**Kick-off: reception robot for dealers**

Our dealers want a small robot that greets visitors in hotel lobbies, clinics and showrooms. It drives up, turns its face to the visitor, talks and listens. It has no arms and carries nothing. Plan for 2,000 a year.

**Size and face**
- No taller than 900 mm, no heavier than 15 kg, and able to turn on the spot inside a 450 mm circle.
- A picture at least 190 mm wide.
- The face turns 70° to either side within 1.5 s, and nods 15° up and down.
- Clients put their own house uniform on it, so clothes must change without tools.

**Driving and power**
- At least 0.4 m/s on level indoor floors. It finds its own way and stops short of a stair edge on a dry floor.
- 5 hours' running at an average of 25 W, from a 14.4 V battery, which our dealers' testers are set for.
- It recharges within 8 hours on our existing dock. The dock has two sprung contacts, 40 and 52 mm above the floor, gives 24 V at 3 A, and sends a 38 kHz infrared beacon.

**The public**
- Visitors will twist the head with up to 8 N m and push it over with up to 5 N m. Nothing may break.
- A 10 N push at screen height, from the front or the side, should not rock it.
- One stop button cuts all motion, even if one of its contacts fails.

**Money and service**
- Factory cost of 950 euros at most.
- A dealer changes the battery with one screwdriver, and reaches the electronics in the base without dismantling the head.

We assemble, wire and test in house, and have a machine shop, a welding bay and a paint line. Regular suppliers do castings, mouldings, extrusions, sheet metal, springs, gears, circuit boards, upholstery, sewing and printed parts.

## Design

## What a lobby does to a light robot

Adding up the pieces gives about 12 kg, or roughly 120 N. The screen's centre will stand about 665 mm up, so a 10 N push there is 6.7 N m at the floor. Five hours at 25 W is 125 Wh. A 14.4 V, 10.4 Ah pack holds 150 Wh, enough for 6 hours when new, and it goes at the bottom.

The hand loads exceed anything the motors need. They decide the neck.

## Layouts weighed

| Question | Chosen | Rejected |
|---|---|---|
| Stance | Driven wheels on the centre line, sprung; four castors carry the body | Three wheels spread over a 450 mm base topple only at about 17 N, but the driven axle then lies 95 mm off centre and the robot sweeps 640 mm as it turns |
| Driven wheels | On trailing arms | Fixed to the chassis: a dip in the floor lifts a wheel and it loses grip |
| Room scanner | In the base's dome, behind slots 103 to 113 mm up | In the torso, clothes cover it; in the head, it moves with every nod |
| Structure | Steel column inside loose shells | Load-bearing shells: the head must come off before the torso opens |
| Neck overload | Slip clutches | Stronger gearboxes: 8 N m through a 3:1 stage puts 2.7 N m on the pan gearbox, which costs more in every robot |

## Grip against steadiness

Each arm spring gives 17 N. With its leverage that is 17 × 90/64 = 24 N at the wheel, and the module's weight makes it about 27 N. The castors keep 120 − 54 = 66 N.

The castors stand 146 mm apart across and 234 mm along. Their 13 mm trail can bring the contacts in to 60 and 104 mm from the centre. Tyres that hold against a push from the front are pressed down by their trailing arms with 40/64 of it, which comes off the castors. With the head level, a castor then lifts at:
- 66 × 0.104/(0.665 + 0.104 × 40/64) = 6.86/0.73 = 9.4 N from the front
- 66 × 0.060/0.665 = 6 N from the side

Leaning back 20°, the head moves 1.6 kg by some 30 mm: (6.9 − 0.5)/0.73 = 8.8 N from the front. Turned aside and fully bowed, it takes 0.9 N m off the 4.0 N m across: 3.1/0.665 = 4.7 N from the side.

To hold 10 N sideways the castors would need 111 N, which leaves 9 N for both driven wheels. I keep the grip, because it also stops the robot at stairs. So castors with less swing must keep their contacts at least (6.7 + 0.9)/66 = 0.115 m out across, and 7.2/(66 − 10 × 40/64) = 0.120 m along. The switches at the front corners and the power button at the rear must make room for them, and the rim must grow a little inside the 450 mm circle; as the weights are estimates, a push test must confirm both distances. After a castor lifts, the body leans onto a wheel's bump stop; I estimate that it falls sideways at about 25 N, or 25 × 0.665 = 16.6 N m. A visitor's 21 N at the crown is 17 N m at the floor, and fore and aft the castors hold only 120 × 0.104 = 12.5 N m. Skids under the rim must catch the robot on every side, at a height to be worked out and tried.

Front cliff sensors look down 66 mm ahead of the trailing castors' contacts. I estimate 59 mm to stop on a dry floor. That is thin, and castors set 16 mm further out use it up, as does a slant: range sensors must also watch the floor further ahead, over the full width. The model below has none of these changes yet, and can't be released without them.

## Torque on each axis

| Axis | Needs | Has |
|---|---|---|
| Wheel | 27 N × 0.6 × 0.040 m = 0.65 N m slips the tyre, or about 1.0 N m driving forwards, as the trailing arm then presses the wheel down | 0.9 × 36/20 × 0.9 = 1.46 N m; 111 rpm on an 80 mm wheel is 0.46 m/s |
| Pan | About 0.1 N m to reach speed in 0.2 s | 0.7 × 3 × 0.9 = 1.9 N m at 70°/s |
| Tilt | 1.6 kg about 60 mm off the axis at full nod: 0.9 N m | 1.0 × 2 × 0.9 = 1.8 N m at 30°/s |

The wheels run on two 8 × 16 × 5 bearings each, so the gearbox carries no wheel load. The tilt worm locks itself and holds the head without power.

## A neck that gives way

The pan gear is clamped between bronze washers with 306 N and slips at 306 × 2 × 0.16 × 0.0196 = 1.9 N m. That puts 0.63 N m on a gearbox rated at 0.7. The tilt gear, under 600 N, slips at about 2 N m, which puts 1.0 N m on a worm gearbox rated at 1.0. Neither margin covers the scatter of friction, here taken as 0.16: before release the springs must be eased, or the gearboxes' makers must confirm a higher overload limit.

Past the clutches, pins take the hand:
- **Pan, ±85°:** 8 N m at 22.8 mm is 351 N. It acts 15.5 mm below the 5 mm pin's seat, which gives 443 MPa. The pin is hardened, and yields above 1,000 MPa.
- **Tilt, ±21°:** 5 N m at 26 mm is 192 N, shared by two forks on a 6 mm pin. Each acts 14.5 mm outside the yoke: 66 MPa, where mild steel yields at 235.

A 5 N m push is about 21 N at the crown. It loads the pan bearings, 21 mm apart, with about 340 N each, against a static rating of about 2,600 N.

## Pieces and processes at 2,000 a year

| Pieces | Material | Process and what it asks |
|---|---|---|
| Tub, hatch, bumper, rear band, deck, torso, neck and head shells | ABS | Injection moulded, mostly 2.5 mm walls, drafted |
| Light ring, scanner window | Polycarbonate | Injection moulded |
| Wheel hubs, gear covers | PA6-GF30 | Injection moulded; hub seats bored afterwards |
| Tyres | Natural rubber | Pressed, bonded on |
| Chassis, column, plates, pivot brackets | S235 steel, 2 or 3 mm | Laser cut, bent where needed, zinc plated |
| Swing arms | S355 steel, 3 mm | Laser cut, seats reamed |
| Yoke, head frame, display carrier | 5052-H32 aluminium | Laser cut and bent; light above the neck |
| Bearing housing, spacers, neck sleeve | 6061-T6 aluminium | Turned |
| Shafts, clutch hub, neck gears | 11SMnPb30 steel | Turned; gear teeth hobbed |
| Pinions; friction washers | Brass; phosphor bronze | Cut from bar; laser cut |
| Charging strips | Brass C260 | Laser cut, bent, nickel plated |
| Face panel | Acrylic | Laser cut |
| Uniform | Stretch fabric | Shaped over a pad, trimmed, sewn |

The cost aim settles two things. The deck's scanner slots lie on a cone that leans 4°, so the mould's halves shut on each other and need no slides. The frame is flat or simply bent sheet, which needs no press tools.

Motors, castors, bearings, battery, scanner, display, computer, camera and speakers are bought.

## One loom through a turning neck

The loom rises through the light ring and parts at a twelve-way socket in the column. It then passes the neck sleeve's 18 mm bore. The free length from a clip in the column up through the sleeve takes the pan's twist, and a slack bow behind the tilt shaft takes the nod. No cable runs outside.

The stop button's two contacts hold a relay and a transistor in series. Either one cuts all four drives, and the computer stays on.

## Building it, and opening it at the dealer's

The base is built up on the chassis plate. Column, neck and head are built on a bench, lowered through the deck and held by four screws. The torso shells close round the column, and the battery goes in from below. The uniform wraps round and closes at the back with hook-and-loop tape.

To reach the base boards, the dealer removes clothes and torso shells, then one plug and four screws. Column, neck and head lift off as one. Four more screws and the leads of charging socket and lamp board free the deck.

## Check against the brief

| Target | Verdict |
|---|---|
| 900 mm tall | Met: 806 mm at the worst tilt |
| 15 kg | Met by estimate: about 12 kg |
| Turns in 450 mm | Met: 406 mm over the charging pad's corners |
| Picture 190 mm wide | Met: 217 mm |
| Turn 70° in 1.5 s; nod 15° | Met: 80° each way, 70° in about 1.2 s; 20° each way |
| Uniform without tools | Met |
| 0.4 m/s | Met: 0.46 m/s |
| Finds its own way | To be tested |
| Talks and listens | Speakers and microphones drawn; to be tested in a lobby's noise |
| Stops at stairs, dry floor | Head-on, to be tested with the new castors and range sensors; at a slant missed, as one castor can run over the edge |
| 5 h at 25 W, 14.4 V | Capacity met: 6 h when new; average draw to be tested |
| Recharge in 8 h | To be tested: 10.4 Ah at 2 A is 5.2 h, plus the tail |
| Dock contacts | Met: strips at 40 and 52 mm; two 38 kHz receivers between them look for the beacon, docking to be tested |
| 8 and 5 N m on the head | Missed, as the robot can topple; pins hold by calculation, clutches leave the gearboxes no sure margin, whole neck to be tested |
| 10 N push | Front missed at 9.4 N with the head level, and at 8.8 N with it leaning back; side missed at 6 N, and at 4.7 N with the head turned aside and bowed |
| Stop with one failed contact | To be tested |
| 950 euros | Not costed: suppliers' prices must be added up before release; slide-free deck mould, sheet frame and small gearboxes behind clutches serve it |
| Battery; base electronics | Met: four hatch screws and a plug; head stays whole |

Weak spots that stay open:
- The scanner is blind for about 44° astern. Two range sensors look there, and reversing is held to 0.1 m/s. Their view must be tried with feet and chair legs.
- Wet floors lengthen the stop, so the map holds the robot to 0.2 m/s near stairs. A measured wet stop must confirm that speed.
- A very hard stop with the head fully bowed just unloads the rear castors. The castors set further out must cure this, or the head may not bow fully on the move.
- The head, as it lowers, can press a finger under the chin with an estimated 42 N. The controller raises it again as soon as the tilt sensor shows a stall, and a hand lifts it off through the clutch. A risk assessment must cover small fingers; if 42 N is too much, the lowering current must drop or the gap grow.
- The deck bears a resting foot but is no step for an adult.

design.py (build123d, millimetres) builds the pieces and their assembly, and ends with product, the parts list, where each made piece names the folder of its shop programs. Its other words: bodies: what moves as one, the first standing still; joins: how the copies of a body hold; joints: a tree, each at 0 in the pose drawn; stops: copies that meet at the end of a range; couples: gears, screws, belts and cables; rolls: how it runs on the floor; springs: their two ends; cables: drawn only; order: each copy with the way it comes from, and how far; show: about six seconds of the product at work; along: threaded on before the wire is fixed; bends: pressed aside as the other moves; in_place: wound, tied or threaded where it sits; yearly: how many are made in a year; spec: the ratings, loads, sizes and flows of such a product; drives: what moves each axis. Part 1 of 4:

FILE: design.py
"""Screen-faced reception robot: a two-wheeled base, a dressed torso and a head that pans and tilts."""

import math
from functools import cache

from build123d import *


# ---------------------------------------------------------------- common sizes
WALL = 2.5  # moulded shells
SHEET = 2  # frame sheet, bent at a radius of one thickness
PLATE = 3  # chassis, swing arms and yoke
BOARD, BOARD_CORNER, BOARD_HOLE = 1.6, 3, 3.2  # circuit boards
CLOTH = 1  # one layer of the clothes
DRAFT = 0.6  # bosses, wells and ribs
SHUT_OFF = 4  # degrees from the pull, where a mould's halves shut on each other
COVE, SMALL_COVE = 1.25, 0.9  # inside corners of the mouldings: half the wall
CLEAR = {2.2: 2.6, 2.9: 3.4, 3: 3.4, 3.5: 3.9, 4: 4.5, 4.2: 4.8, 5: 5.5, 8: 8.4}  # clearance hole for each screw
PILOT = {2.2: 1.7, 2.9: 2.3, 3.5: 2.8, 4.2: 3.3}  # cored hole for each thread-forming screw
CLINCH = {3: (4.2, 6.3, 1.5), 4: (5.4, 7.9, 2), 5: (6.4, 8.7, 2)}  # shank, body and height of the self-clinching nuts
LINER, LINER_SIZE, LINER_HOLE = 0.5, (113, 59), 4.6  # insulating sheet under each board that sits on steel
STANDOFF_D, STANDOFF_H = 4.2, 8  # self-clinching M3 standoffs under the boards
MODULE, BACKLASH = 1, 0.12  # all spur gears; each wheel's teeth are so much thinner
PINION_TEETH, PINION_HUB_D, PINION_HUB = 20, 16, 6
WHEEL_SHAFT, NECK_SHAFT = 8, 6  # the gear motors' D shafts
BEARING_688, BEARING_6805 = (8, 10.6, 16, 5), (25, 28.8, 37, 7)  # bore, inner ring, outside, width
PRESS, PRESS_PLASTIC, PRESS_PIN = 0.01, 0.06, 0.03  # a seat is so much smaller than its bearing or pin
SLIP_PIN = 0.03  # and the hole that slides onto a pin so much larger
END_PLAY = 0.2  # behind a clip, beside that of its groove
SWITCH_PITCH, SWITCH_FOOT = 19, 3.5  # screws and foot of the slotted optical switches

# ---------------------------------------------------------------- base
FLOOR_Z = 14  # underside of the tub
BAND_BOTTOM, BAND_KNEE, BAND_TOP = 16, 30, 73.5  # the black band tucks in below its knee
BAND_R, BAND_TUCK = 195, 7
BUMPER_R, BUMPER_LIP, BUMPER_LIP_Z = 196.5, 1.5, 62
BUMPER_WINDOW = (250, 22, 44)  # width, height and level of the shallow panel in the bumper
BAND_END, BUMPER_END, BUMPER_TRAVEL = 1.5, -4, 5  # rear band and bumper end so far behind the axle
POST_X, POST_Z, POST_D = 72, 47, 8  # guide posts of bumper and rear band
BUMPER_SPRING, BUMPER_SEAT_Y = (10, 0.8, 18), 170  # outside, wire, fitted length
LEDGE_X, LEDGE_T = 178, 1.2  # ribs that guide the ends of bumper and band between chassis and deck
BUMP_SWITCH = (110, -130)
PAD_SIZE, PAD_Y, PAD_Z = (88, 28), 198, 46  # raised pad of the charging strips
STRIP_SIZE, STRIP_PITCH, STRIP_TAB = (68, 6, 1), 12, 6
RANGER_X, RANGER_Y, RANGER_PITCH, RANGER_NOSE = 55, 179, 22, (7, 8, 7.5)  # on each side of the pad a range sensor looks astern: its board, its screws, and its window's width, height and reach
DOCK_X, DOCK_Y, DOCK_EYE = 12, 187, 3  # two infrared receivers see the dock's beacon through tubes between the strips
BUTTON_ANGLE, BUTTON_Z, PANEL_HOLE = -138, 48, 16.5  # angles run from the front towards +x; 16 mm panel switches
TUB_R, TUB_TOP = 181, 31  # a driver's jaws pass over its rim to the cliff sensors' screws
TUB_WELLS = [(x, y) for x in (-137, 137) for y in (-92, 92)]
CLIFF_R, CLIFF_ANGLES = 171, (7, 67.5, 112.5, 167.5)  # at the rim of each side: a stopping distance ahead of the front castor, ahead of and behind the wheel, and behind the rear castor
CLIFF_PITCH, CLIFF_Z = 28, 24.5
BATTERY, BATTERY_Y, BATTERY_Z = (160, 67, 38), 31, 17  # 16 cells 18650, 4S4P, and their protection board
BAY_TOP, BAY_WALL = 48, 1.6
HATCH_SCREWS = [(x, BATTERY_Y + y) for x in (-89, 89) for y in (-22, 22)]
BATTERY_SOCKET_AT, BATTERY_SOCKET = (23, -22), (13.5, 16, 5.2)  # MR30, on top of the pack: plus, thermistor, minus
FUSE_AT, FUSE, FUSE_BLADES = (-20, -17), (10.9, 3.8, 8.8), (8.1, 2.8, 0.8, 7.5)  # mini blade fuse, half sunk in the pack: its body; pitch, width, thickness and length of its blades
FUSE_GRIP = 0.04  # its holder's contacts stand so much closer than a blade is thick
FOAM, FOAM_CORNER, FOAM_X = (30, 40, 9), 3, 48  # pads, squeezed by a third, that press the battery onto its hatch
CASTOR_X, CASTOR_Y = 73, 117  # the body stands on four castors, and the sprung wheels only drive it
CASTOR_D, CASTOR_W, CASTOR_TRAIL, CASTOR_SWING = 40, 16, 13, 35.5
CASTOR_SPOTS = [(s * CASTOR_X, e * CASTOR_Y) for e in (-1, 1) for s in (1, -1)]
CHASSIS_Z, CHASSIS_R, CHASSIS_Y = 61, 184, 146  # underside, radius and where the tabs bend down
CHASSIS_TOP = CHASSIS_Z + PLATE
TAB_X, TAB_Y, TAB_W = 79, CHASSIS_Y + PLATE, 44  # middle, inner face and width of the tabs that carry bumper and band
TAB_FACE = TAB_Y + PLATE
BUMPER_STOP_X = 88  # ribs that meet the tabs at the end of the travel
FRONT_HOLE, REAR_HOLE = (20, -130), (20, 130)  # for the leads of each side
LOOM_HOLES = [(s * x, y) for x, y in (FRONT_HOLE, REAR_HOLE) for s in (-1, 1)]
LOOM_AT, GROMMET_D = (0, 32), 25  # where the main loom rises
CLIP_H, CLIP_BORE = 32, 16  # the loom clips hold the leads so far from their feet
LEAD_CLIP, LEAD_CLIP_Y = (11, 7.5, 12), 91  # height, bore and foot: under the chassis they keep the leads out of the castors' swing
LEAD_CLIPS = [(CASTOR_X, -LEAD_CLIP_Y), (-CASTOR_X, -LEAD_CLIP_Y), (-CASTOR_X, LEAD_CLIP_Y)]
PILLAR_ANGLE, STAY_R, STAY_H = 56, 82, 60  # the stays stand in the shadows of the deck's pillars
STAYS = [(sx * STAY_R * math.sin(math.radians(PILLAR_ANGLE)), sy * STAY_R * math.cos(math.radians(PILLAR_ANGLE))) for sx in (-1, 1) for sy in (-1, 1)]
WAIST_Z, WAIST_SIZE = CHASSIS_TOP + STAY_H, (154, 122)
WAIST_TOP = WAIST_Z + SHEET
SCANNER_Y, SCANNER_PITCH, SCANNER_STANDOFF = -14, 43, 16
BASE_BOARD, BASE_BOARD_HOLES, BASE_BOARD_Y = (110, 56), (102, 48), 83  # motor board in front, power board behind
BRAKE_AT, BRAKE_BODY, BRAKE_PITCH, BRAKE_FOOT = (-92, 20), (28, 49, 15), (21.4, 39.7), 2.5  # 50 W resistor, which the chassis cools
BRAKE_HOLES = [(s * BRAKE_PITCH[0] / 2, s * BRAKE_PITCH[1] / 2) for s in (-1, 1)]
BRAKE_SCREWS = [(BRAKE_AT[0] + x, BRAKE_AT[1] + y) for x, y in BRAKE_HOLES]

DECK = [(194, 74.5), (192.5, 84), (187.5, 94), (179, 103), (167, 113.5), (150, 125), (130, 135.5), (110, 142.5), (90, 146.5)]  # radius, height
SLOT_Z, SLOT_H, SLOT_LIP_R = 103, 10, 166  # the scanner looks out here
SLOTS = [(0, 102), (90, 57), (-90, 57), (143, 27), (-143, 27)]  # middle and span, degrees
SLOT_SPLAY = 7  # the front slot's end walls open out by so many degrees at the band
WINDOW_R, WINDOW_WALL, WINDOW_FOOT, WINDOW_SPAN = 163, 2.5, 172, 318  # tinted band behind the slots
FOOT_R, FOOT_GAP, FOOT_ANGLES = (173.5, 183), 0.3, (0, 40, 56, 90, 124, 180, -124, -90, -56, -40)  # ribs that set the rim down on the chassis when someone steps on it
DOME_RIBS, DOME_RIB_R, DECK_RIB = 12, 157, 1.1  # they end above the scanner's beam
DECK_FLOOR, DECK_HOLE = 141, (120, 81)  # recess for lamp board and light ring, and the way for the column
DECK_SPRUE, DECK_SPRUE_D = (0, -58), 8  # the sprue is drilled out, under the torso
DECK_WELLS = [(x, y) for x in (-25, 25) for y in (-52, 52)]
SOCKET_ANGLE, SOCKET_R, SOCKET_Z, SOCKET_WELL = -164, 173, 97, 15.5  # 5.5 x 2.5 barrel socket, M12
RING_R, RING_BORE, RING_TOP, RING_WALL = 90, 70, 155, 2
RING_CHAMFER = 1  # its foot clears the rounded corner of the deck's recess
LAMP_BOARD_R, LAMP_SCREW_R, LAMP_SCREW_ANGLES = (69, 86), 77, (30, 150, 270)

# ---------------------------------------------------------------- wheel modules
WHEEL_D, WHEEL_W, TRACK, TYRE, TREADS = 80, 24, 300, 6, 24
AXLE_Z = WHEEL_D / 2
WHEEL_TEETH, WHEEL_FACE, PINION_FACE = 36, 8, 7  # the pinion ends 1 short of the drum
MOTOR_Y = -MODULE * (WHEEL_TEETH + PINION_TEETH) / 2
ARM_X, PIVOT_Y = 112, -64  # inner face and pivot of the swing arm; it trails, so that driving on presses the wheel down
BUMP, DROOP = 3, 7  # degrees that it swings up and down from level: 3.3 and 7.8 at the wheel
STUB_D, STUB_COLLAR, STUB_JOURNAL, STUB_END = 7.99, 9, 38, 3.5
CLIP_GROOVE, CLIP_WIDTH, CLIP_T, SHIM_T = 6, 0.8, 0.7, 0.5  # DIN 6799 6
HUB_X = ARM_X + PLATE + STUB_COLLAR
HUB_WEB = (TRACK - WHEEL_W) / 2 - HUB_X
BRACKET_W, BRACKET_L, BRACKET_PITCH = STUB_JOURNAL - 2.2, 32, 23  # a driver reaches its screws from below, on each side of the pivot
BRACKET_X, BRACKET_Y = ARM_X - STUB_COLLAR - STUB_JOURNAL / 2, PIVOT_Y - 3
BRACKET_SCREWS = [(s * BRACKET_X, BRACKET_Y + e * BRACKET_PITCH / 2) for s in (1, -1) for e in (-1, 1)]
DOWEL, BRACKET_DOWELS = (3, 6), [(8, 8), (-8, -8)]  # ISO 2338, pressed into the chassis: they square each module to it
DOWEL_SLOT, DOWEL_SLOT_ANGLE = 4, 45  # the second dowel stands in a slot that points at the first, so that their distance is free
CHASSIS_DOWELS = [(s * BRACKET_X + x, BRACKET_Y + y) for s in (1, -1) for x, y in BRACKET_DOWELS]
BUSH_D = 10  # flanged bush 8 x 10
ARM_SPRING, ARM_SPRING_Y = (10, 0.9, 23), 26
SPRING_PEGS = [(s * (ARM_X + PLATE / 2), ARM_SPRING_Y) for s in (1, -1)]
DROP_SWITCH = (ARM_X + PLATE / 2, -104)  # the arm's tail rises into it
WHEEL_MOTOR_BOSS, WHEEL_MOTOR_PCD, WHEEL_MOTOR_HOLE, STUB_SEAT = 22, 28, 3.2, 8
COVER_WALL, COVER_DECK, COVER_BOX, COVER_NECK = 1.8, 8, 31, 10.6  # gear cover: its floor's height above the arm, its box round the motor's screws, its pilot on the stub axle
COVER_WHEEL, COVER_PINION = (39.8, 22), (23.6, 18)  # bore and height of the rooms for both gears; the first closes on the wheel's drum to 0.5
COVER_SCREWS, COVER_WELL = (12.5, -47.5), 6.2  # from the axle
WHEEL_SLOT = (120.5, 166)  # gear cover, drum and tyre rise into the chassis between these

# ---------------------------------------------------------------- torso
VASE = [(74.5, 147), (82.5, 180), (102, 235), (119, 290), (130, 350), (132.5, 400), (127.5, 447), (112, 481), (88, 500), (56, 507.5)]  # radius, height
NECK_R, LIP = 65, 2.2  # neck collar; overlap of the shells at their seams
COLUMN_X, COLUMN_Y, COLUMN_OUT = 32, 38, 56  # inner face of the web, outer face and reach of the flanges
COLUMN_FOOT = (58, 58)  # reach and width of the flanges at both ends
COLUMN_PCD, COLUMN_ANGLE = 106, 19  # four M5 at each end; the lower four are undone from above, and column, neck and head lift off as one
COLUMN_SCREWS = [(sx * COLUMN_PCD / 2 * math.cos(math.radians(COLUMN_ANGLE)), sy * COLUMN_PCD / 2 * math.sin(math.radians(COLUMN_ANGLE))) for sx in (-1, 1) for sy in (-1, 1)]
CROSS_X, CROSS_Z, NECK_BOARD_Z = 47, (180, 290), 243  # screws of the cross plate
SHOULDER_Z, SHOULDER_Y, SHOULDER_X, SHOULDER_REAR_X = 484, 70, 70, 45
SHOULDER_TOP = SHOULDER_Z + SHEET
SHELL_Z = 471  # upper screws of the torso shells
CHEST_BOSSES = [(x, -SHOULDER_Y - 2 * SHEET, SHELL_Z) for x in (-62, 62)] + [(x, -COLUMN_Y - SHEET, 172) for x in (-22, 22)]
BACK_WELLS = [(x, SHOULDER_Y + 2 * SHEET, SHELL_Z) for x in (-34, 34)] + [(x, COLUMN_Y, CROSS_Z[0]) for x in (-CROSS_X, CROSS_X)]
WELL_BORE = 9  # takes a pan head and its driver
SPEAKERS, SPEAKER_PITCH, SPEAKER_FLANGE, SPEAKER_DUCT = [(x, -104, 400) for x in (-36, 36)], 42, 0.8, (47.2, 49.6)  # a duct joins each speaker's bosses, so that its sound can't run round to its back
WAIST_WELLS, WAIST_BORE = [(x, -10, 163) for x in (-68, 68)], 6.5  # two small screws draw the shells together at the waist
STOP_AT, STOP_WELL = (0, 120, 400), 52  # the mushroom stands 14 proud of the back, for a flat hand; the well leaves room for the fingers that twist it free
COLUMN_CLIP_Z = 392
LOOM_SOCKET, LOOM_SOCKET_X, LOOM_SOCKET_Z = (14, 24, 9), 46, 335  # on the column: the leads of chest and back plug in here
WAIST_SOCKET, WAIST_SOCKET_AT = (22, 24, 10), (-COLUMN_X, 19, 230)  # inside the column: all leads from the base plug in here

# ---------------------------------------------------------------- neck
PAN_TEETH, TILT_TEETH, NECK_FACE = 60, 40, 6
PAN_STOP, TILT_STOP = 85, 21  # each way from straight ahead; the controller pans 80 and tilts 20
PAN_MOTOR_Y = MODULE * (PAN_TEETH + PINION_TEETH) / 2
TILT_MOTOR_DIP = 15  # degrees below the tilt axis, so that the head's frame passes over the motor
TILT_MOTOR_AT = Vector(0, -MODULE * (TILT_TEETH + PINION_TEETH) / 2, 0).rotate(Axis.X, TILT_MOTOR_DIP)
PAN_MOTOR_SCREWS = [(x, PAN_MOTOR_Y + y) for x in (-13.42, 13.42) for y in (-0.75, 14.75)]  # the 37 mm gearbox's threads
TILT_MOTOR_SCREWS = [(x, y) for x in (-25, 8) for y in (-9, 9)]  # the 46 x 32 gearbox's threads
HOUSING_D, HOUSING_H, HOUSING_SPIGOT, HOUSING_BORE, HOUSING_PCD = 54, 26, 40, 34, 47
HOUSING_Z = SHOULDER_Z - HOUSING_H
STOP_PIN, STOP_PIN_SEAT, STOP_PIN_R = (5, 30), 12, 22.8  # ISO 8734; it hangs from the housing
STOP_PIN_ANGLE = PAN_STOP + math.degrees(math.asin(STOP_PIN[0] / 2 / STOP_PIN_R))  # from the home switch
STOP_PIN_AT = Vector(STOP_PIN_R, 0).rotate(Axis.Z, -STOP_PIN_ANGLE)
SPACER_BORE, SPACER_D, SPACER_L = 25.2, 28, HOUSING_H + SHEET - 2 * BEARING_6805[3]
SLEEVE_BOTTOM, SLEEVE_TOP, SLEEVE_BORE = 436, 530, 18
SLEEVE_JOURNAL, SLEEVE_STEP, SLEEVE_SEAT, SLEEVE_HEAD, SLEEVE_SPIGOT = 24.99, 27.6, 29.95, 39, 22  # diameters
SLEEVE_STEP_Z, VANE_FLAT, WASHER_FLAT = 489, 11, 12.8  # the flats lie so far from the axis
SLEEVE_SCREWS = [(x, y) for x in (-12.6, 12.6) for y in (-9, 9)]  # a driver passes between pivot shaft and tilt motor
PAN_GEAR_Z, LIMIT_Z, LIMIT_R = SHOULDER_Z + 14, HOUSING_Z - SPACER_L - PLATE, 26
CIRCLIP_25 = (23.9, 1.2, 1.3)  # DIN 471: groove, thickness, groove's width
# The pan gear slips on the sleeve at 1.9 N m: two nested disc springs press it between two bronze washers with 306 N.
PAN_THREAD, PAN_WASHER_D = (30, 1.5), 47
PAN_SPRING, PAN_NUT = (30.5, 46.5, 0.6, 0.83), (36, 5)  # bore, outside, thickness, height as fitted (1.5 free); flats and height
COLLAR_TOP = 510
COLLAR_SCREWS = [(s * x, y) for s in (-1, 1) for x, y in ((14, -55), (22, 53))]
TILT_Z, TILT_POSE = 572, 8
YOKE_X, YOKE_Y = 30, 34  # inner face of the cheeks, half length of the foot
YOKE_FOOT = SLEEVE_TOP - TILT_Z
TILT_FLANGE = 1.1  # flange of the F688 bearings
TILT_SHOULDER = YOKE_X + PLATE + TILT_FLANGE - BEARING_688[3]
FRAME_X, SHAFT_FLAT, SHAFT_FLAT_L, SHAFT_BAR = 46.5, 3.3, 12.5, 10  # inner face of the head frame's arms; the pivot shaft
TILT_PIN, TILT_PIN_Y, FORK_R = (6, 100), 26, 32  # ISO 2338, through the yoke: a fork in each arm of the head frame meets it
# The tilt gear slips on its hub at 2 N m: a disc spring presses it between two bronze washers with 600 N.
TILT_GEAR_X, TILT_GEAR_WEB, TILT_GEAR_PCD = 39.5, 2.5, 25
CLUTCH_THREAD, CLUTCH_SHANK, CLUTCH_FLATS, CLUTCH_FLANGE, CLUTCH_NOSE = 12, 11.96, 10.5, 30, 10.4  # M12 x 1
FRICTION_D, FRICTION_T = 28, 1
DISC_SPRING, CLUTCH_NUT = (12.2, 25, 0.7, 0.93), (14, 2)  # DIN 2093 C 25: bore, outside, thickness, height as fitted (1.6 free); flats and height
GEAR_FIT, FLAT_FIT = 0.1, 0.03  # a bore that slides on is so much wider than its shaft, and its flat so much further out
SENSOR_PITCH = 28
COWL_R, COWL_X, COWL_BACK, COWL_GAP = 60, 55, 59, 1.5
COWL_RIM = [(32, -17), (50, 13)]  # y and z: its rim is low under motor and tilt pin, and rises behind them to lap the nape at the end of a nod
COWL_SCREWS = [(-16, -27), (-3, -27), (-16, 27), (16, 27)]

# ---------------------------------------------------------------- head; its origin lies in the middle of the seam
HEAD_FRONT = [(0, 165, 139), (-16, 164, 138), (-31, 161.5, 135), (-43, 157, 130), (-52, 150, 121.5), (-56.5, 143, 113), (-58, 137.5, 105.5)]  # y, half width, half height
HEAD_BACK = [(0, 165, 139), (20, 164, 138), (40, 161, 134.5), (58, 155, 128), (72, 145, 118), (82, 129, 103), (89, 102, 80), (93, 62, 48), (94.5, 24, 18)]
FULLNESS = (4.3, 3.7)  # of the head's outline, above and below its middle: 2 is an ellipse
PIVOT_IN_HEAD = (0, 18, -93)
NAPE_Z = -107  # where the neck's opening ends in the rear shell
FACE_Y, FACE_SIZE, FACE_T = HEAD_FRONT[-1][0], (136, 104), 2  # the black panel: half sizes
SCREEN, DISPLAY = (218, 137), (230, 150, 9.5)  # and the 10.1 inch module behind it
DISPLAY_GAP, GLASS_T = 0.5, 1.1  # between face panel and touch glass
FRAME_Y = FACE_Y + FACE_T + DISPLAY_GAP + DISPLAY[2]
CAMERA_Z, CAMERA_PITCH, CAMERA_BOSS, LENS_D = 89, 24, 6, 7
LIGHT_SENSOR_X, LIGHT_SENSOR_D = -19, 3  # beside the camera
MIC_X, MIC_D = 50, 6
EAR_AT, EAR_LEAN, EAR_R, EAR_DEEP = (157.5, 52, 4), 20, 160, 6.3  # a spherical dish in each side
HEAD_WELLS, HEAD_JOINT_Y, HEAD_WELL_DRAFT = [(x, z) for x in (-112, 112) for z in (-98, 98)], -30, 1
CARRIER_W, CARRIER_Z, RIB_DEEP = 262, (-26, 74), 12  # the display's carrier: its width, its flat between both flanges, and their depth
WEB_Y, WEB_Z, ARM_TOP = FRAME_Y + SHEET, (-24, 60), 12  # the head frame's web lies on the carrier; above this height its arms run on as ribs
FRAME_STUDS, STUD = [(x, z) for x in (-34, 34) for z in (-14, 50)], (4, 10)
FRAME_SCREWS = [(x, z) for x in (-124, 124) for z in (-8, 62)]
DISPLAY_SCREWS = [(x, z) for x in (-75, 75) for z in (-8, 62)]
COMPUTER, COMPUTER_HOLES, COMPUTER_AT, COMPUTER_STANDOFF = (100, 60), (92, 52), (-12, 40), 16
CAP_Y = HEAD_BACK[-1][0] - WALL  # inside the rear shell: here the touch foils' leads end in a socket
HEAD_CLIP_AT = (17, -6)
HEAD_BOARD, HEAD_BOARD_HOLES, HEAD_BOARD_AT = (70, 54), (62, 46), (87, 27)

# ---------------------------------------------------------------- keyed sockets on the boards
POWER_SOCKETS = {"stop": (-39, -21), "base": (-24, -21), "neck": (-10, -21), "head": (6, -21), "battery": (24, -14.5), "status": (39.5, -21), "button": (-38, 22), "brake": (-3, 22), "socket": (19, 22), "strips": (31, 22)}
BATTERY_PLUG = (3.5, 13, 2.6)  # the power board's MR30 lies on its side: pitch, reach and height of its pins
SENSORS, SENSOR_ROW = 10, 9.2  # sockets along the motor board's edge, and their pitch
MOTOR_SOCKETS = {"motor 1": (38, 21), "motor 2": (-38, 21), "supply": (-20, 21), "scanner": (-5, 22), "lamp": (5.5, 22), "link": (15, 22), "link on": (26.5, 22), "status": (26.5, 22), "encoder 1": (49, 4), "encoder 2": (-49, 4),
                 "rear 1": (38, -12), "rear 2": (-38, -12), "tilt angle": (30, -22), **{f"sensor {k + 1}": (SENSOR_ROW * ((SENSORS - 1) / 2 - k), -22) for k in range(SENSORS)}}
HEAD_SOCKETS = {"supply": (-19, 21), "link": (-7, 22), "speakers": (13, 22), "5 V": (-18, -20.5), "computer": (0, -22), "touch": (19, -22)}

# ---------------------------------------------------------------- clothes
# They are of stretch cloth and lie on the torso without folds or darts, and each panel has straight edges
HEM_Z, HEM_R, HEM_SIDE, HEM_SPAN = 178, 82.5, 168, 164
SEAM, FRONT_EDGE, CLOTHES_TOP = 10, -38, 504  # panels lap by a seam allowance; the left front ends beside the right buttons
HEM = [(0, 174), (22, 154), (52, 166), (90, HEM_SIDE)]  # from the notch over the point to the side seam
BACK_GAP, STRAP_SIZE, STRAP_Z = 60, (110, 60), 260  # the back is open over the stop button
TAPE_W, TAPE_T = 20, 0.5  # hook-and-loop tape under the strap's left end
BIB_AT, BIB_LEAN, BIB_LENGTH = (0, -136, 356), 30.5, 160
LAPEL_TIP, LAPEL_W, LAPEL_L = 321, 26, 143  # the lapels rise from their tip at 45 degrees
REVERS_X, REVERS_Z, BIB_X = (82, 105), (434, 496), 88  # each leaves a notch above its lapel
TIE_W, TIE_Z = 30, (352, 498)
SHIRT_COLLAR = [(90, TIE_Z[1]), (82, 522)]  # radius and height of its cone, at the tie and at the top
SLEEVE_TIP, SLEEVE_R, SLEEVE_LEAN, SLEEVE_X = (153, 0, 390), 80, 21, 124
BUTTONS = [(26, 317), (-26, 317), (23, 233), (-23, 233)]

UP, DOWN = (Align.CENTER, Align.CENTER, Align.MIN), (Align.CENTER, Align.CENTER, Align.MAX)
X, Y, Z = Vector(1, 0, 0), Vector(0, 1, 0), Vector(0, 0, 1)
FAR = 600  # reaches past any piece


# ================================================================ features that many pieces share
def facing(at, way, x=None):
    """The plane through a point whose normal points that way."""
    return Plane(Vector(at), x_dir=x or (Y if abs(Vector(way).X) > 0.5 and abs(Vector(way).Y) < 1e-6 else X if abs(Vector(way).X) < 1e-6 else Z), z_dir=way)


def around(radius, angle, z=0):
    """A point at an angle from the robot's front."""
    return Vector(radius * math.sin(math.radians(angle)), -radius * math.cos(math.radians(angle)), z)


def turned_to(radius, angle, z=0):
    """A place at an angle from the robot's front; its -y points outwards."""
    return Pos(around(radius, angle, z)) * Rot(0, 0, angle)


def grid(pitch, at=(0, 0)):
    return [(at[0] + sx * pitch[0] / 2, at[1] + sy * pitch[1] / 2) for sx in (-1, 1) for sy in (-1, 1)]


def bolt_circle(pcd, count, start):
    return [(pcd / 2 * math.cos(a), pcd / 2 * math.sin(a)) for a in (math.radians(start + 360 * k / count) for k in range(count))]


def slab(x=(-FAR, FAR), y=(-FAR, FAR), z=(-FAR, FAR)):
    """All that lies between these limits."""
    return Solid.make_box(*(abs(b - a) for a, b in (x, y, z)), Plane((min(x), min(y), min(z))))


def peg(at, way, d, length, draft=0):
    """A round boss or hole that starts with diameter d and widens by its draft."""
    grow = length * math.tan(math.radians(draft))
    return Solid.make_cone(d / 2, d / 2 + grow, length, facing(at, way)) if draft else Solid.make_cylinder(d / 2, length, facing(at, way))


def rib(plane, size, length, draft=DRAFT, corner=0):
    """A rectangular rib or pocket that starts with this size and widens by its draft."""
    grow = length * math.tan(math.radians(draft))
    with BuildPart() as part:
        for height, more in ((0, 0), (length, grow)):
            with BuildSketch(plane.offset(height)):
                RectangleRounded(size[0] + 2 * more, size[1] + 2 * more, corner + more) if corner else Rectangle(size[0] + 2 * more, size[1] + 2 * more)
        loft(ruled=True)
    return part.part


def turned(*runs, arc=360, start=0):
    """A body of revolution about Z. Each run of (radius, height) is a polyline, or a smooth curve if it is a tuple. A third number rounds a corner."""
    edges, points = [], [[Vector(r, 0, z) for r, z, *_ in run] for run in runs]
    for run, these, following in zip(runs, points, points[1:] + points[:1]):
        edges += [Edge.make_spline(these)] if isinstance(run, tuple) else [Edge.make_line(a, b) for a, b in zip(these, these[1:])]
        if (these[-1] - following[0]).length > 1e-6:
            edges.append(Edge.make_line(these[-1], following[0]))
    section = Face(Wire(edges))
    for r, z, radius in (corner for run in runs for corner in run if len(corner) == 3):
        section = section.fillet_2d(radius, section.vertices().sort_by_distance((r, 0, z))[:1])
    return Solid.revolve(section, arc, Axis.Z).rotate(Axis.Z, start)


def blunted(solid, way, radius):
    """A boss or pocket with the edge of one end rounded."""
    return solid.fillet(radius, solid.faces().sort_by(Axis((0, 0, 0), way))[-1].edges())


def roots(face):
    """The edges along which wells, rims and ribs rise from a face."""
    return [edge for wire in face.inner_wires() for edge in wire.edges()]


def beside(points, offset, count=24):
    """Points on the curve that runs an offset outside a smooth rising profile."""
    curve = Edge.make_spline([Vector(r, 0, z) for r, z in points])
    spots = [(curve.position_at(k / count), curve.tangent_at(k / count)) for k in range(count + 1)]
    return tuple((p.X + offset * t.Z, p.Z - offset * t.X) for p, t in spots)


def flange(at, out, up, width, leg, sheet=SHEET):
    """A right-angled bend with its leg. It starts at the middle of an edge, on the face that comes to lie inside."""
    with BuildPart() as part:
        with BuildSketch(Plane(Vector(at), x_dir=out, z_dir=out.cross(up))):
            with Locations((0, sheet)):
                Circle(2 * sheet)
                Circle(sheet, mode=Mode.SUBTRACT)
                Rectangle(2 * sheet, 2 * sheet, align=(Align.MIN, Align.MAX), mode=Mode.INTERSECT)
            if leg:
                with Locations((sheet, sheet)):
                    Rectangle(sheet, leg, align=(Align.MIN, Align.MIN))
        extrude(amount=width / 2, both=True)
    return part.part


def gear_outline(teeth):
    """Involute teeth of 20 degrees, one of them on +x."""
    pitch, pressure = MODULE * teeth / 2, math.radians(20)
    base, tip, root = pitch * math.cos(pressure), pitch + MODULE, pitch - 1.25 * MODULE
    involute = lambda a: math.tan(a) - a
    half = lambda r: (math.pi * MODULE / 2 - BACKLASH) / (2 * pitch) + involute(pressure) - involute(math.acos(min(base / r, 1)))
    at = lambda r, a: Vector(r * math.cos(a), r * math.sin(a))
    foot, edges = max(base, root), []
    flank = (foot, foot + 0.45 * (tip - foot), tip)
    for k in range(teeth):
        a, step = 2 * math.pi * k / teeth, 2 * math.pi / teeth
        for side in (-1, 1):
            edges.append(Edge.make_three_point_arc(*(at(r, a + side * half(r)) for r in flank)))
            if foot > root:
                edges.append(Edge.make_line(at(root, a + side * half(foot)), at(foot, a + side * half(foot))))
        edges.append(Edge.make_three_point_arc(at(tip, a - half(tip)), at(tip, a), at(tip, a + half(tip))))
        edges.append(Edge.make_three_point_arc(at(root, a + half(foot)), at(root, a + step / 2), at(root, a + step - half(foot))))
    return Face(Wire.combine(edges, 1e-5)[0])


def flatted(d, flat, z):
    """A D-shaped bore between two heights, its flat towards +x."""
    return peg((0, 0, z[0]), Z, d, z[1] - z[0]) & slab(x=(-FAR, flat))


def well(at, way, length, grown, draft=DRAFT, bore=WELL_BORE):
    """A screw well whose floor's underside lies at a point: its outside (grown = WALL) or its hollow (0)."""
    return peg(Vector(at) + way * (WALL - grown), way, bore + 1.6 * grown, length, draft)


def screw_boss(at, way, screw, length):
    return peg(at, way, 2.1 * screw, length, DRAFT)


def pilot(at, way, screw, depth):
    """The cored hole of a boss, with a lead-in."""
    hole = turned([(0, -1), (PILOT[screw] / 2 + 0.3, -1), (PILOT[screw] / 2 + 0.3, 0), (PILOT[screw] / 2, 0.4), (PILOT[screw] / 2 - 0.009 * depth, depth), (0, depth)])
    return facing(at, way) * hole


# ================================================================ base
def tub_body(inset, top):
    r, z = TUB_R - inset, FLOOR_Z + inset
    bilge = [(*corner, inset) if inset else corner for corner in ((r - 4 + inset / 2, z), (r - 0.5, z + 4 - inset / 2))]
    return turned([(0, z), *bilge, (r - 0.5 + 0.025 * (top - FLOOR_Z - 4), top), (0, top)])


CLIFFS = [turned_to(CLIFF_R, s * angle, CLIFF_Z) for s in (1, -1) for angle in CLIFF_ANGLES]


def make_tub():
    """The underside, with the battery bay and the openings for wheels, castors and cliff sensors."""
    inside, bay = FLOOR_Z + WALL, (BATTERY[0] + 1, BATTERY[1] + 1)
    cliff_screws = [tuple((place * Pos(s * CLIFF_PITCH / 2, 0)).position)[:2] for place in CLIFFS for s in (-1, 1)]
    with BuildPart() as tub:
        add(peg((0, 0, inside), -Z, 2 * (TUB_R - 4), WALL / 2))
        add([well((x, y, CHASSIS_Z), -Z, CHASSIS_Z - inside + 1, WALL) for x, y in TUB_WELLS])
        add([peg((x, y, inside + 6), -Z, 2 * (CASTOR_SWING + 2), 7, 1) for x, y in CASTOR_SPOTS])  # rims round the castors
        add(rib(facing((0, BATTERY_Y, BAY_TOP), -Z), (bay[0] + 2 * BAY_WALL, bay[1] + 2 * BAY_WALL), BAY_TOP - inside + 1, corner=3))
        fillet(roots(tub.faces().sort_by_distance((0, -BATTERY_Y, inside))[0]), SMALL_COVE)
        add(tub_body(0, TUB_TOP) - tub_body(WALL, TUB_TOP + 1))
        add([rib(facing((0, y, inside + 6), -Z), (2 * (CASTOR_X - CASTOR_SWING), 1.3), 7) for y in (-CASTOR_Y, CASTOR_Y)])
        add([screw_boss((x, y, CLIFF_Z), -Z, 2.9, CLIFF_Z - inside + 1) for x, y in cliff_screws + HATCH_SCREWS])
        add([well((x, y, CHASSIS_Z), -Z, CHASSIS_Z, 0) for x, y in TUB_WELLS], mode=Mode.SUBTRACT)
        add([peg((x, y, 0), Z, CLEAR[4], FAR) for x, y in TUB_WELLS], mode=Mode.SUBTRACT)
        add([peg((x, y, inside + 7), -Z, 2 * CASTOR_SWING, 12, 1) for x, y in CASTOR_SPOTS], mode=Mode.SUBTRACT)
        add(rib(facing((0, BATTERY_Y, BAY_TOP + 1), -Z), bay, BAY_TOP, corner=1.5), mode=Mode.SUBTRACT)
        add([pilot((x, y, CLIFF_Z), -Z, 2.9, 8.7) for x, y in cliff_screws], mode=Mode.SUBTRACT)
        add([pilot((x, y, FLOOR_Z), Z, 2.9, 8.5) for x, y in HATCH_SCREWS], mode=Mode.SUBTRACT)
        with BuildSketch(Plane.XY.offset(FLOOR_Z - 1)):
            with Locations(*[(s * (TRACK / 2 - 6), 0) for s in (-1, 1)]):
                RectangleRounded(50, WHEEL_D + 2, 4)
            with Locations(*[place * Pos(0, 0, -CLIFF_Z) for place in CLIFFS]):
                RectangleRounded(17, 8, 2)
        extrude(amount=WALL + 2, mode=Mode.SUBTRACT)
    return tub.part


def make_hatch():
    """It closes the battery bay from below; the battery lies on its ribs."""
    with BuildPart() as hatch:
        add(rib(Plane.XY.offset(-WALL), (BATTERY[0] + 32, BATTERY[1] + 7), WALL, 3, corner=6))
        add([rib(facing((x, 0, BATTERY_Z - FLOOR_Z), -Z), (1.4, BATTERY[1] + 1), BATTERY_Z - FLOOR_Z + 1, 1) for x in (-66, -33, 0, 33, 66)])
        add([peg((x, y - BATTERY_Y, 1), -Z, CLEAR[2.9], 5) for x, y in HATCH_SCREWS], mode=Mode.SUBTRACT)
    return hatch.part


def make_foam_pad():
    with BuildPart() as pad:
        with BuildSketch():
            RectangleRounded(*FOAM[:2], FOAM_CORNER)
        extrude(amount=FOAM[2])
    return pad.part


def band_body(radius, past=0, lip=0):
    """All that lies inside the black band; past lengthens it above and below."""
    top = [(radius, BUMPER_LIP_Z - lip), (radius + lip, BUMPER_LIP_Z)] if lip else []
    low = [(0, BAND_BOTTOM - past), (radius - BAND_TUCK * (1 + past / (BAND_KNEE - BAND_BOTTOM)), BAND_BOTTOM - past), (radius, BAND_KNEE)]
    return turned(low + top + [(radius + lip, BAND_TOP + past), (0, BAND_TOP + past)])


def band_edges(radius, lip=0):
    """What is taken off the band's upper and lower edge, so that each falls away from the middle of the wall."""
    roof = lambda r, z, way: turned([(r, z), (r + WALL, z - way * 0.4), (r + WALL, z + way), (r - WALL, z + way), (r - WALL, z - way * 0.4)])
    return [roof(radius + lip - WALL / 2, BAND_TOP, 1), roof(radius - BAND_TUCK - WALL / 2, BAND_BOTTOM, -1)]


def ledges(end, way, radius):
    """Four ribs that start at one end of the band and thicken along the pull."""
    levels = (CHASSIS_TOP + 0.6 + LEDGE_T / 2, BAND_TOP - 0.9 - LEDGE_T / 2)
    return [rib(facing((s * (LEDGE_X + 15), end, z), way), (30, LEDGE_T), 80) & band_body(radius - 1) for s in (-1, 1) for z in levels]


def make_bumper():
    """The front half of the black band: it slides back on two posts up to two stops, and a vane on each side breaks a light beam."""
    width, height, level = BUMPER_WINDOW
    reach = band_body(BUMPER_R - 1)
    with BuildPart() as bumper:
        add(band_body(BUMPER_R, lip=BUMPER_LIP))
        add([band_body(BUMPER_R - WALL, 1, BUMPER_LIP), *band_edges(BUMPER_R, BUMPER_LIP)], mode=Mode.SUBTRACT)
        add(slab(y=(BUMPER_END, FAR)), mode=Mode.SUBTRACT)
        add(rib(facing((0, -140, level), -Y), (width, height), 70, 0) - band_body(BUMPER_R - 0.5), mode=Mode.SUBTRACT)
        add(ledges(-8, -Y, BUMPER_R + BUMPER_LIP))
        for s in (-1, 1):
            add(peg((s * POST_X, -TAB_Y, POST_Z), -Y, POST_D - 0.6, 40, DRAFT) & reach)
            add([rib(facing((s * POST_X, -BUMPER_SEAT_Y, POST_Z), -Y), size, 20) & reach for size in ((13, 1.4), (1.4, 13))])  # spring seat
            add([rib(facing((s * BUMPER_STOP_X, -TAB_FACE - BUMPER_TRAVEL, POST_Z), -Y), size, 25) & reach for size in ((8, 1.2), (1.2, 14))])  # stop
            add(rib(facing((s * BUMP_SWITCH[0], BUMP_SWITCH[1] - 3, CHASSIS_Z - 10), -Y), (1.4, 8), 40) & reach)
            add(pilot((s * POST_X, -TAB_Y, POST_Z), -Y, 3.5, 28), mode=Mode.SUBTRACT)
    return bumper.part


def pad_body(inset):
    """The raised pad at the back of the band."""
    return rib(facing((0, PAD_Y - inset, PAD_Z), -Y), (PAD_SIZE[0] - 2 * inset, PAD_SIZE[1] - 2 - 2 * inset), 16, 3, corner=8 - inset)


RANGER_SCREWS = [(s * RANGER_X, RANGER_Y, PAD_Z + e * RANGER_PITCH / 2) for s in (1, -1) for e in (-1, 1)]


def make_rear_band(drilled=True):
    """The fixed half of the black band, with the charging strips' pad, the windows of the rear sensors and the power button's hole."""
    length, width, thick = STRIP_SIZE
    with BuildPart() as band:
        add(band_body(BAND_R))
        add(pad_body(0))
        add([band_body(BAND_R - WALL, 1), *band_edges(BAND_R), pad_body(WALL), slab(y=(-FAR, BAND_END))], mode=Mode.SUBTRACT)
        add(ledges(8, Y, BAND_R))
        for s in (-1, 1):
            add(screw_boss((s * POST_X, TAB_FACE, POST_Z), Y, 3.5, 40) & band_body(BAND_R - 1))
            add(pilot((s * POST_X, TAB_FACE, POST_Z), Y, 3.5, 26), mode=Mode.SUBTRACT)
            add(peg((s * DOCK_X, DOCK_Y, PAD_Z), Y, DOCK_EYE + 3, PAD_Y - DOCK_Y - 1, DRAFT))
            add(peg((s * DOCK_X, DOCK_Y - 0.5, PAD_Z), Y, DOCK_EYE + 0.05, PAD_Y - DOCK_Y + 1, DRAFT), mode=Mode.SUBTRACT)
            add(rib(facing((s * RANGER_X, RANGER_Y, PAD_Z), Y), [size + 0.2 for size in RANGER_NOSE[:2]], 12, 1, corner=1), mode=Mode.SUBTRACT)
        add([screw_boss(at, Y, 2.2, 12) & band_body(BAND_R - 1) for at in RANGER_SCREWS])
        add([pilot(at, Y, 2.2, 5.6) for at in RANGER_SCREWS], mode=Mode.SUBTRACT)
        with BuildSketch(facing((0, PAD_Y + 1, PAD_Z), -Y)):
            with GridLocations(length - 2 * thick, STRIP_PITCH, 2, 2):
                Rectangle(2 * thick + 0.1, width + 0.1)  # for the strips' legs
        extrude(amount=WALL + 2, mode=Mode.SUBTRACT)
        if drilled:
            add(peg(around(BAND_R - 6, BUTTON_ANGLE, BUTTON_Z), around(1, BUTTON_ANGLE), PANEL_HOLE, 10), mode=Mode.SUBTRACT)
    return band.part


def make_charging_strip(clinched=True):
    """Its legs pass through the band and are folded over behind it."""
    length, width, thick = STRIP_SIZE
    leg = WALL - 2 * thick + (0 if clinched else 0.75 * math.pi * thick + STRIP_TAB)
    with BuildPart() as strip:
        Box(length - 4 * thick, width, thick, align=DOWN)
        for s in (-1, 1):
            add(flange((s * (length / 2 - 2 * thick), 0, 0), s * X, Z, width, leg, thick))
            if clinched:
                add(flange((s * (length / 2 - thick), 0, WALL - thick), Z, -s * X, width, STRIP_TAB, thick))
    return strip.part


def make_chassis():
    """The steel plate that carries the whole base. It runs on between the castors, to the rim."""
    boards = grid(BASE_BOARD_HOLES, (0, -BASE_BOARD_Y)) + grid(BASE_BOARD_HOLES, (0, BASE_BOARD_Y))
    switches = [(s * x + e * SWITCH_PITCH / 2, y) for x, y in (BUMP_SWITCH, DROP_SWITCH) for s in (-1, 1) for e in (-1, 1)]
    tongue, relief = TAB_X - TAB_W / 2 - PLATE, 2 * PLATE
    holes = {
        CLINCH[4][0]: TUB_WELLS + BRACKET_SCREWS + SPRING_PEGS,
        DOWEL[0] - PRESS_PIN: CHASSIS_DOWELS,  # reamed
        CLINCH[3][0]: BRAKE_SCREWS + boards + grid((SCANNER_PITCH, SCANNER_PITCH), (0, SCANNER_Y)),  # nuts and standoffs
        CLEAR[3]: switches,
        CLEAR[4]: STAYS,
        CLEAR[8]: CASTOR_SPOTS,
        GROMMET_D: LOOM_HOLES + [LOOM_AT],
    }
    with BuildPart() as chassis:
        with BuildSketch():
            Rectangle(FAR, 2 * CHASSIS_Y)
            Rectangle(2 * tongue, FAR)
            Circle(CHASSIS_R, mode=Mode.INTERSECT)
            with GridLocations(2 * tongue + PLATE, 2 * CHASSIS_Y, 2, 2):
                Rectangle(PLATE, relief, mode=Mode.SUBTRACT)
            with GridLocations(sum(WHEEL_SLOT), 0, 2, 1):
                RectangleRounded(WHEEL_SLOT[1] - WHEEL_SLOT[0], WHEEL_D - 4, 4, mode=Mode.SUBTRACT)
            for d, spots in holes.items():
                with Locations(*spots):
                    Circle(d / 2, mode=Mode.SUBTRACT)
        extrude(amount=PLATE)
        for x, y in grid((2 * POST_X, 2 * CHASSIS_Y)):
            add(flange((math.copysign(TAB_X, x), y, 0), Y * math.copysign(1, y), -Z, TAB_W, CHASSIS_Z - POST_Z + 7, PLATE))
            add(peg((x, y, POST_Z - CHASSIS_Z), Y * math.copysign(1, y), POST_D if y < 0 else CLEAR[3.5], 3 * PLATE), mode=Mode.SUBTRACT)
    return chassis.part


def make_waist_plate():
    """It bridges the scanner on four stays and carries column and deck."""
    with BuildPart() as plate:
        with BuildSketch():
            RectangleRounded(*WAIST_SIZE, 14)
            for d, spots in ((CLEAR[4], STAYS), (CLINCH[5][0], COLUMN_SCREWS), (CLINCH[4][0], DECK_WELLS), (GROMMET_D, [LOOM_AT])):
                with Locations(*spots):
                    Circle(d / 2, mode=Mode.SUBTRACT)
        extrude(amount=SHEET)
    return plate.part


@cache
def deck_body(inset):
    """All that lies under the deck's skin, or an inset under it."""
    curve = beside(DECK, -inset)
    recess, floor = RING_R + 0.3 + inset, DECK_FLOOR - inset
    curve = tuple(p for p in curve if p[0] > recess + 2) + ((recess + 0.2, curve[-1][1] - 0.15 * inset),)
    under = [(0, DECK[0][1] - 2 * inset), (curve[0][0], DECK[0][1] - 2 * inset)] if inset else [(0, DECK[0][1])]
    body = turned(curve, [curve[-1], (recess, floor, COVE + inset / 2), (0, floor), *under], start=90)
    return body.fillet(COVE, body.edges().filter_by(GeomType.CIRCLE).sort_by(Axis.Z)[-1:]) if inset else body


def sector(profile, middle, span):
    return turned(profile, arc=span, start=middle - 90 - span / 2)


def socket_well(grown):
    return peg(around(SOCKET_R, SOCKET_ANGLE, SOCKET_Z - grown), Z, SOCKET_WELL + 1.6 * grown, 30, 2)


def slot_splays(grown, z):
    """The wedges by which the front slot opens out at its ends; grown is in degrees."""
    half, inner = SLOTS[0][1] / 2, SLOT_LIP_R
    corners = [(inner, half - 1), (inner, half + grown), (BAND_R - 1, half + SLOT_SPLAY + 1.5 * grown), (BAND_R - 1, half - 1)]
    return [Solid.extrude(Face(Wire.make_polygon([around(r, s * angle, z[0]) for r, angle in corners])), Z * (z[1] - z[0])) for s in (-1, 1)]


def sill_section(low, high):
    """Radius and height of a slot's sill and end walls. Their inner edge leans, as the faces do on which the mould shuts."""
    inner = lambda z: SLOT_LIP_R + 1.5 - (z - SLOT_Z + WALL) * math.tan(math.radians(SHUT_OFF))
    return [(inner(low), low), (BAND_R, low), (BAND_R, high), (inner(high), high)]

def deck_ribs():
    """The feet under the rim, each with a gusset to the skirt, and the ribs under the dome."""
    (inner, outer), sole, skirt = FOOT_R, CHASSIS_TOP + FOOT_GAP, DECK[0][1] + 1
    feet = turned([(inner, sole), (outer, sole), (outer + 0.2, skirt), (BAND_R, skirt), (BAND_R, DECK_FLOOR), (inner - 0.8, DECK_FLOOR)], start=7)
    dome = turned([(RING_R + 1, DECK_FLOOR - WALL - 4), (DOME_RIB_R, SLOT_Z + SLOT_H + 1), (DOME_RIB_R + 0.3, RING_TOP), (RING_R + 1, RING_TOP)])
    blade = lambda angle, z: rib(Plane(around(BAND_R * 0.7, angle, z), x_dir=around(1, angle), z_dir=Z), (BAND_R * 0.6, DECK_RIB), RING_TOP - z, 0.5)
    return [blade(angle, sole) & feet for angle in FOOT_ANGLES] + [blade(360 * (k + 0.5) / DOME_RIBS, SLOT_Z + SLOT_H) & dome for k in range(DOME_RIBS)]


def make_deck(drilled=True):
    """The white dome over the base, slotted all round for the scanner."""
    reach, top, under = deck_body(WALL / 2), SLOT_Z + SLOT_H, DECK_FLOOR - WALL
    down_to_chassis = reach + slab(z=(CHASSIS_TOP, DECK[0][1]))  # the feet reach below the skirt, and keep it out of the bumper's way
    lamp_screws = [around(LAMP_SCREW_R, a + 90) for a in LAMP_SCREW_ANGLES]
    sill = sill_section(SLOT_Z - WALL, top + 4)
    window = [(SLOT_LIP_R - 12, SLOT_Z), (BAND_R, SLOT_Z), (BAND_R, top + 9), (SLOT_LIP_R, top + 9), (SLOT_LIP_R, top), (SLOT_LIP_R - 12, top)]
    with BuildPart() as deck:
        add(deck_body(0))
        add(deck_body(WALL), mode=Mode.SUBTRACT)
        add([sector(sill, middle, span + 1.2) & reach for middle, span in SLOTS])
        add([splay & sector(sill, 0, 180) & reach for splay in slot_splays(0.6, (0, FAR))])
        undersides = deck.faces().filter_by(Plane.XY).filter_by_position(Axis.Z, SLOT_Z - WALL - 0.1, SLOT_Z)
        fillet([edge for face in undersides for edge in face.edges() if all(math.hypot(v.X, v.Y) > WINDOW_FOOT for v in edge.vertices())], WALL)
        add([piece & down_to_chassis for piece in deck_ribs()])
        add([sector(window, middle, span) for middle, span in SLOTS] + slot_splays(0, (SLOT_Z, top + 9)), mode=Mode.SUBTRACT)
        add([well((x, y, WAIST_TOP), Z, under - WAIST_TOP + 1, WALL) for x, y in DECK_WELLS])
        add([screw_boss(p + Z * (under - 7), Z, 2.9, 8) for p in lamp_screws])
        add(socket_well(WALL) & reach)
        add([well((x, y, WAIST_TOP), Z, 30, 0) for x, y in DECK_WELLS] + [socket_well(0)], mode=Mode.SUBTRACT)
        add([peg((x, y, WAIST_Z), Z, CLEAR[4], 9) for x, y in DECK_WELLS], mode=Mode.SUBTRACT)
        add([pilot(p + Z * DECK_FLOOR, -Z, 2.9, 8.5) for p in lamp_screws], mode=Mode.SUBTRACT)
        add(peg(around(SOCKET_R, SOCKET_ANGLE, SOCKET_Z + 1), -Z, 12.2, WALL + 2), mode=Mode.SUBTRACT)
        add(rib(Plane.XY.offset(under - 1), DECK_HOLE, WALL + 2, 0, corner=3), mode=Mode.SUBTRACT)
        if drilled:
            add(peg((*DECK_SPRUE, under - 1), Z, DECK_SPRUE_D, WALL + 2), mode=Mode.SUBTRACT)
    return deck.part


def make_scanner_window():
    """Dark polycarbonate that the scanner's infrared light passes. Its foot is bonded under the slots' sills."""
    foot, inner, top = SLOT_Z - WALL, WINDOW_R - WINDOW_WALL, SLOT_Z + SLOT_H - 0.3
    with BuildPart() as window:
        add(sector([(inner, foot - WINDOW_WALL), (WINDOW_FOOT, foot - WINDOW_WALL), (WINDOW_FOOT - 0.1, foot), (WINDOW_R + 0.2, foot, COVE), (WINDOW_R, top), (inner + 0.2, top)], 0, WINDOW_SPAN))
    return window.part


def ring_body(inset, low):
    r, top = RING_R - inset, RING_TOP - inset
    return turned([(0, low), (r, low)], ((r - 0.2, top - 8.5 + inset), (r - 4.5, top - 3.6 + inset / 3), (r - 12, top)), [(0, top)])


def make_light_ring():
    """The opal diffuser, trapped between deck and torso."""
    with BuildPart() as ring:
        add(ring_body(0, DECK_FLOOR))
        add([ring_body(RING_WALL, DECK_FLOOR - 1), peg((0, 0, 0), Z, 2 * RING_BORE, FAR)], mode=Mode.SUBTRACT)
        circles = lambda level: ring.edges().filter_by(GeomType.CIRCLE).filter_by(lambda edge: edge.is_closed).group_by(Axis.Z)[level].sort_by(SortBy.RADIUS)
        fillet(circles(1)[0], RING_WALL)
        chamfer(circles(0)[-1], RING_CHAMFER)
    return ring.part


def bare_board(size, holes):
    with BuildPart() as board:
        with BuildSketch():
            RectangleRounded(*size, BOARD_CORNER)
            with GridLocations(*holes, 2, 2):
                Circle(BOARD_HOLE / 2, mode=Mode.SUBTRACT)
        extrude(amount=BOARD)
    return board.part


def make_motor_board():
    return bare_board(BASE_BOARD, BASE_BOARD_HOLES)


def make_neck_board():
    return bare_board(BASE_BOARD, BASE_BOARD_HOLES)


def make_power_board():
    return bare_board(BASE_BOARD, BASE_BOARD_HOLES)


def make_head_board():
    return bare_board(HEAD_BOARD, HEAD_BOARD_HOLES)


def make_insulating_sheet():
    with BuildPart() as liner:
        with BuildSketch():
            RectangleRounded(*LINER_SIZE, BOARD_CORNER)
            with GridLocations(*BASE_BOARD_HOLES, 2, 2):
                Circle(LINER_HOLE / 2, mode=Mode.SUBTRACT)
        extrude(amount=LINER)
    return liner.part


def make_lamp_board():
    with BuildPart() as board:
        with BuildSketch():
            Circle(LAMP_BOARD_R[1])
            Circle(LAMP_BOARD_R[0], mode=Mode.SUBTRACT)
            with PolarLocations(LAMP_SCREW_R, 3, LAMP_SCREW_ANGLES[0]):
                Circle(BOARD_HOLE / 2, mode=Mode.SUBTRACT)
        extrude(amount=BOARD)
    return board.part


# ================================================================ wheel modules
def make_swing_arm():
    """Its origin is the wheel's axle, and x runs to the rear. A lug and a tail meet the chassis at the ends of its swing; the tail ends in a vane."""
    roof, seat, vane, tongue = CHASSIS_Z - AXLE_Z, CHASSIS_Z - AXLE_Z - ARM_SPRING[2], DROP_SWITCH[1], ARM_SPRING_Y
    stop = lambda swing, *reaches: [Vector(PIVOT_Y, 0) + Vector(reach, roof).rotate(Axis.Z, swing) for reach in reaches]
    below = [(vane - 4, -3), (PIVOT_Y - 8, -11), (MOTOR_Y - 16, -16), (MOTOR_Y + 16, -16), (10, -10), (tongue + 8, -9)]
    spring_seat = [(tongue + 8, seat), (tongue + 3.25, seat), (tongue + 3.25, seat + 6), (tongue - 3.25, seat + 6), (tongue - 3.25, seat), (tongue - 8, seat), (tongue - 10, 6)]
    above = [*stop(-BUMP, 68, 58), (MOTOR_Y + 16, 16), (MOTOR_Y - 18, 16), (PIVOT_Y + 10, 11), (PIVOT_Y - 9, 11), *stop(DROOP, -12, -20), (vane + 11, 6), (vane - 4, 6)]
    with BuildPart() as arm:
        with BuildSketch():
            Polygon(*below, *spring_seat, *above, align=None)
            with Locations((0, 0), (PIVOT_Y, 0)):
                Circle(STUB_SEAT / 2, mode=Mode.SUBTRACT)  # reamed for the stub axles
            with Locations(*[(y, 0) for y in COVER_SCREWS]):
                Circle(1.5, mode=Mode.SUBTRACT)  # tapped
            with Locations((MOTOR_Y, 0)):
                Circle(WHEEL_MOTOR_BOSS / 2 + 0.1, mode=Mode.SUBTRACT)
                with PolarLocations(WHEEL_MOTOR_PCD / 2, 4, 45):
                    Circle(WHEEL_MOTOR_HOLE / 2, mode=Mode.SUBTRACT)
        extrude(amount=PLATE)
    return arm.part


def make_pivot_bracket(dowelled=True):
    drop = CHASSIS_Z - AXLE_Z
    with BuildPart() as bracket:
        Box(BRACKET_W - 4 * SHEET, BRACKET_L, SHEET, align=DOWN)
        add([flange((s * (BRACKET_W / 2 - 2 * SHEET), 0, -SHEET), s * X, -Z, BRACKET_L, drop + 7) for s in (-1, 1)])
        add(peg((-BRACKET_W, PIVOT_Y - BRACKET_Y, -drop), X, BUSH_D, 2 * BRACKET_W), mode=Mode.SUBTRACT)  # reamed in line
        add([peg((0, e * BRACKET_PITCH / 2, 1), -Z, CLEAR[4], SHEET + 2) for e in (-1, 1)], mode=Mode.SUBTRACT)
        if dowelled:
            with BuildSketch():
                with Locations(BRACKET_DOWELS[0]):
                    Circle((DOWEL[0] + SLIP_PIN) / 2)  # reamed
                with Locations(BRACKET_DOWELS[1]):
                    SlotOverall(DOWEL_SLOT, DOWEL[0] + SLIP_PIN, rotation=DOWEL_SLOT_ANGLE)  # milled
            extrude(amount=-SHEET, mode=Mode.SUBTRACT)
    return bracket.part


STUB_GROOVE = STUB_COLLAR + STUB_JOURNAL + SHIM_T + END_PLAY
STUB_THREAD = 11
STUB_SPIGOT = [(3.7, 0.3 - PLATE), (3.99, 0.6 - PLATE), (3.99, 0), (6.7, 0), (7, 0.3)]  # radius, height
STUB_SHANK = [(7, 5.7), (6.7, 6), (5.2, 6), (5.2, STUB_COLLAR), (STUB_D / 2, STUB_COLLAR), (STUB_D / 2, STUB_COLLAR + STUB_JOURNAL + STUB_END - 0.5), (STUB_D / 2 - 0.5, STUB_COLLAR + STUB_JOURNAL + STUB_END)]


def tapped(at, way, size, depth):
    """A blind thread with the tap drill's run-out and point."""
    core, drilled = {3: 2.5, 4: 3.3, 5: 4.2}[size] / 2, depth + 0.6 * size
    return facing(at, way) * turned([(0, -1), (size / 2, -1), (size / 2, depth), (core, depth), (core, drilled), (0, drilled + 0.6 * core)])


def groove(z, d, width):
    return turned([(d / 2, z), (d, z), (d, z + width), (d / 2, z + width)])


def make_stub_axle():
    """Screwed to the swing arm: one carries the wheel, the other is the arm's pivot."""
    with BuildPart() as stub:
        add(turned([(0, STUB_SPIGOT[0][1]), *STUB_SPIGOT, *STUB_SHANK, (0, STUB_SHANK[-1][1])]))
        add([groove(STUB_GROOVE, CLIP_GROOVE, CLIP_WIDTH), tapped((0, 0, STUB_SPIGOT[0][1]), Z, 5, STUB_THREAD)], mode=Mode.SUBTRACT)
    return stub.part


RIM_R, HUB_PARTING, HUB_BORE = WHEEL_D / 2 - TYRE, 6, 14


def hub_seat(stock=0):
    """A bearing's seat in the wheel hub, from its lead-in to its floor: radius and depth."""
    seat, wide = (BEARING_688[2] - PRESS_PLASTIC) / 2 - stock, BEARING_688[3]
    return [(seat + 0.4, 0), (seat, 0.4), (seat, wide), (HUB_BORE / 2, wide)]
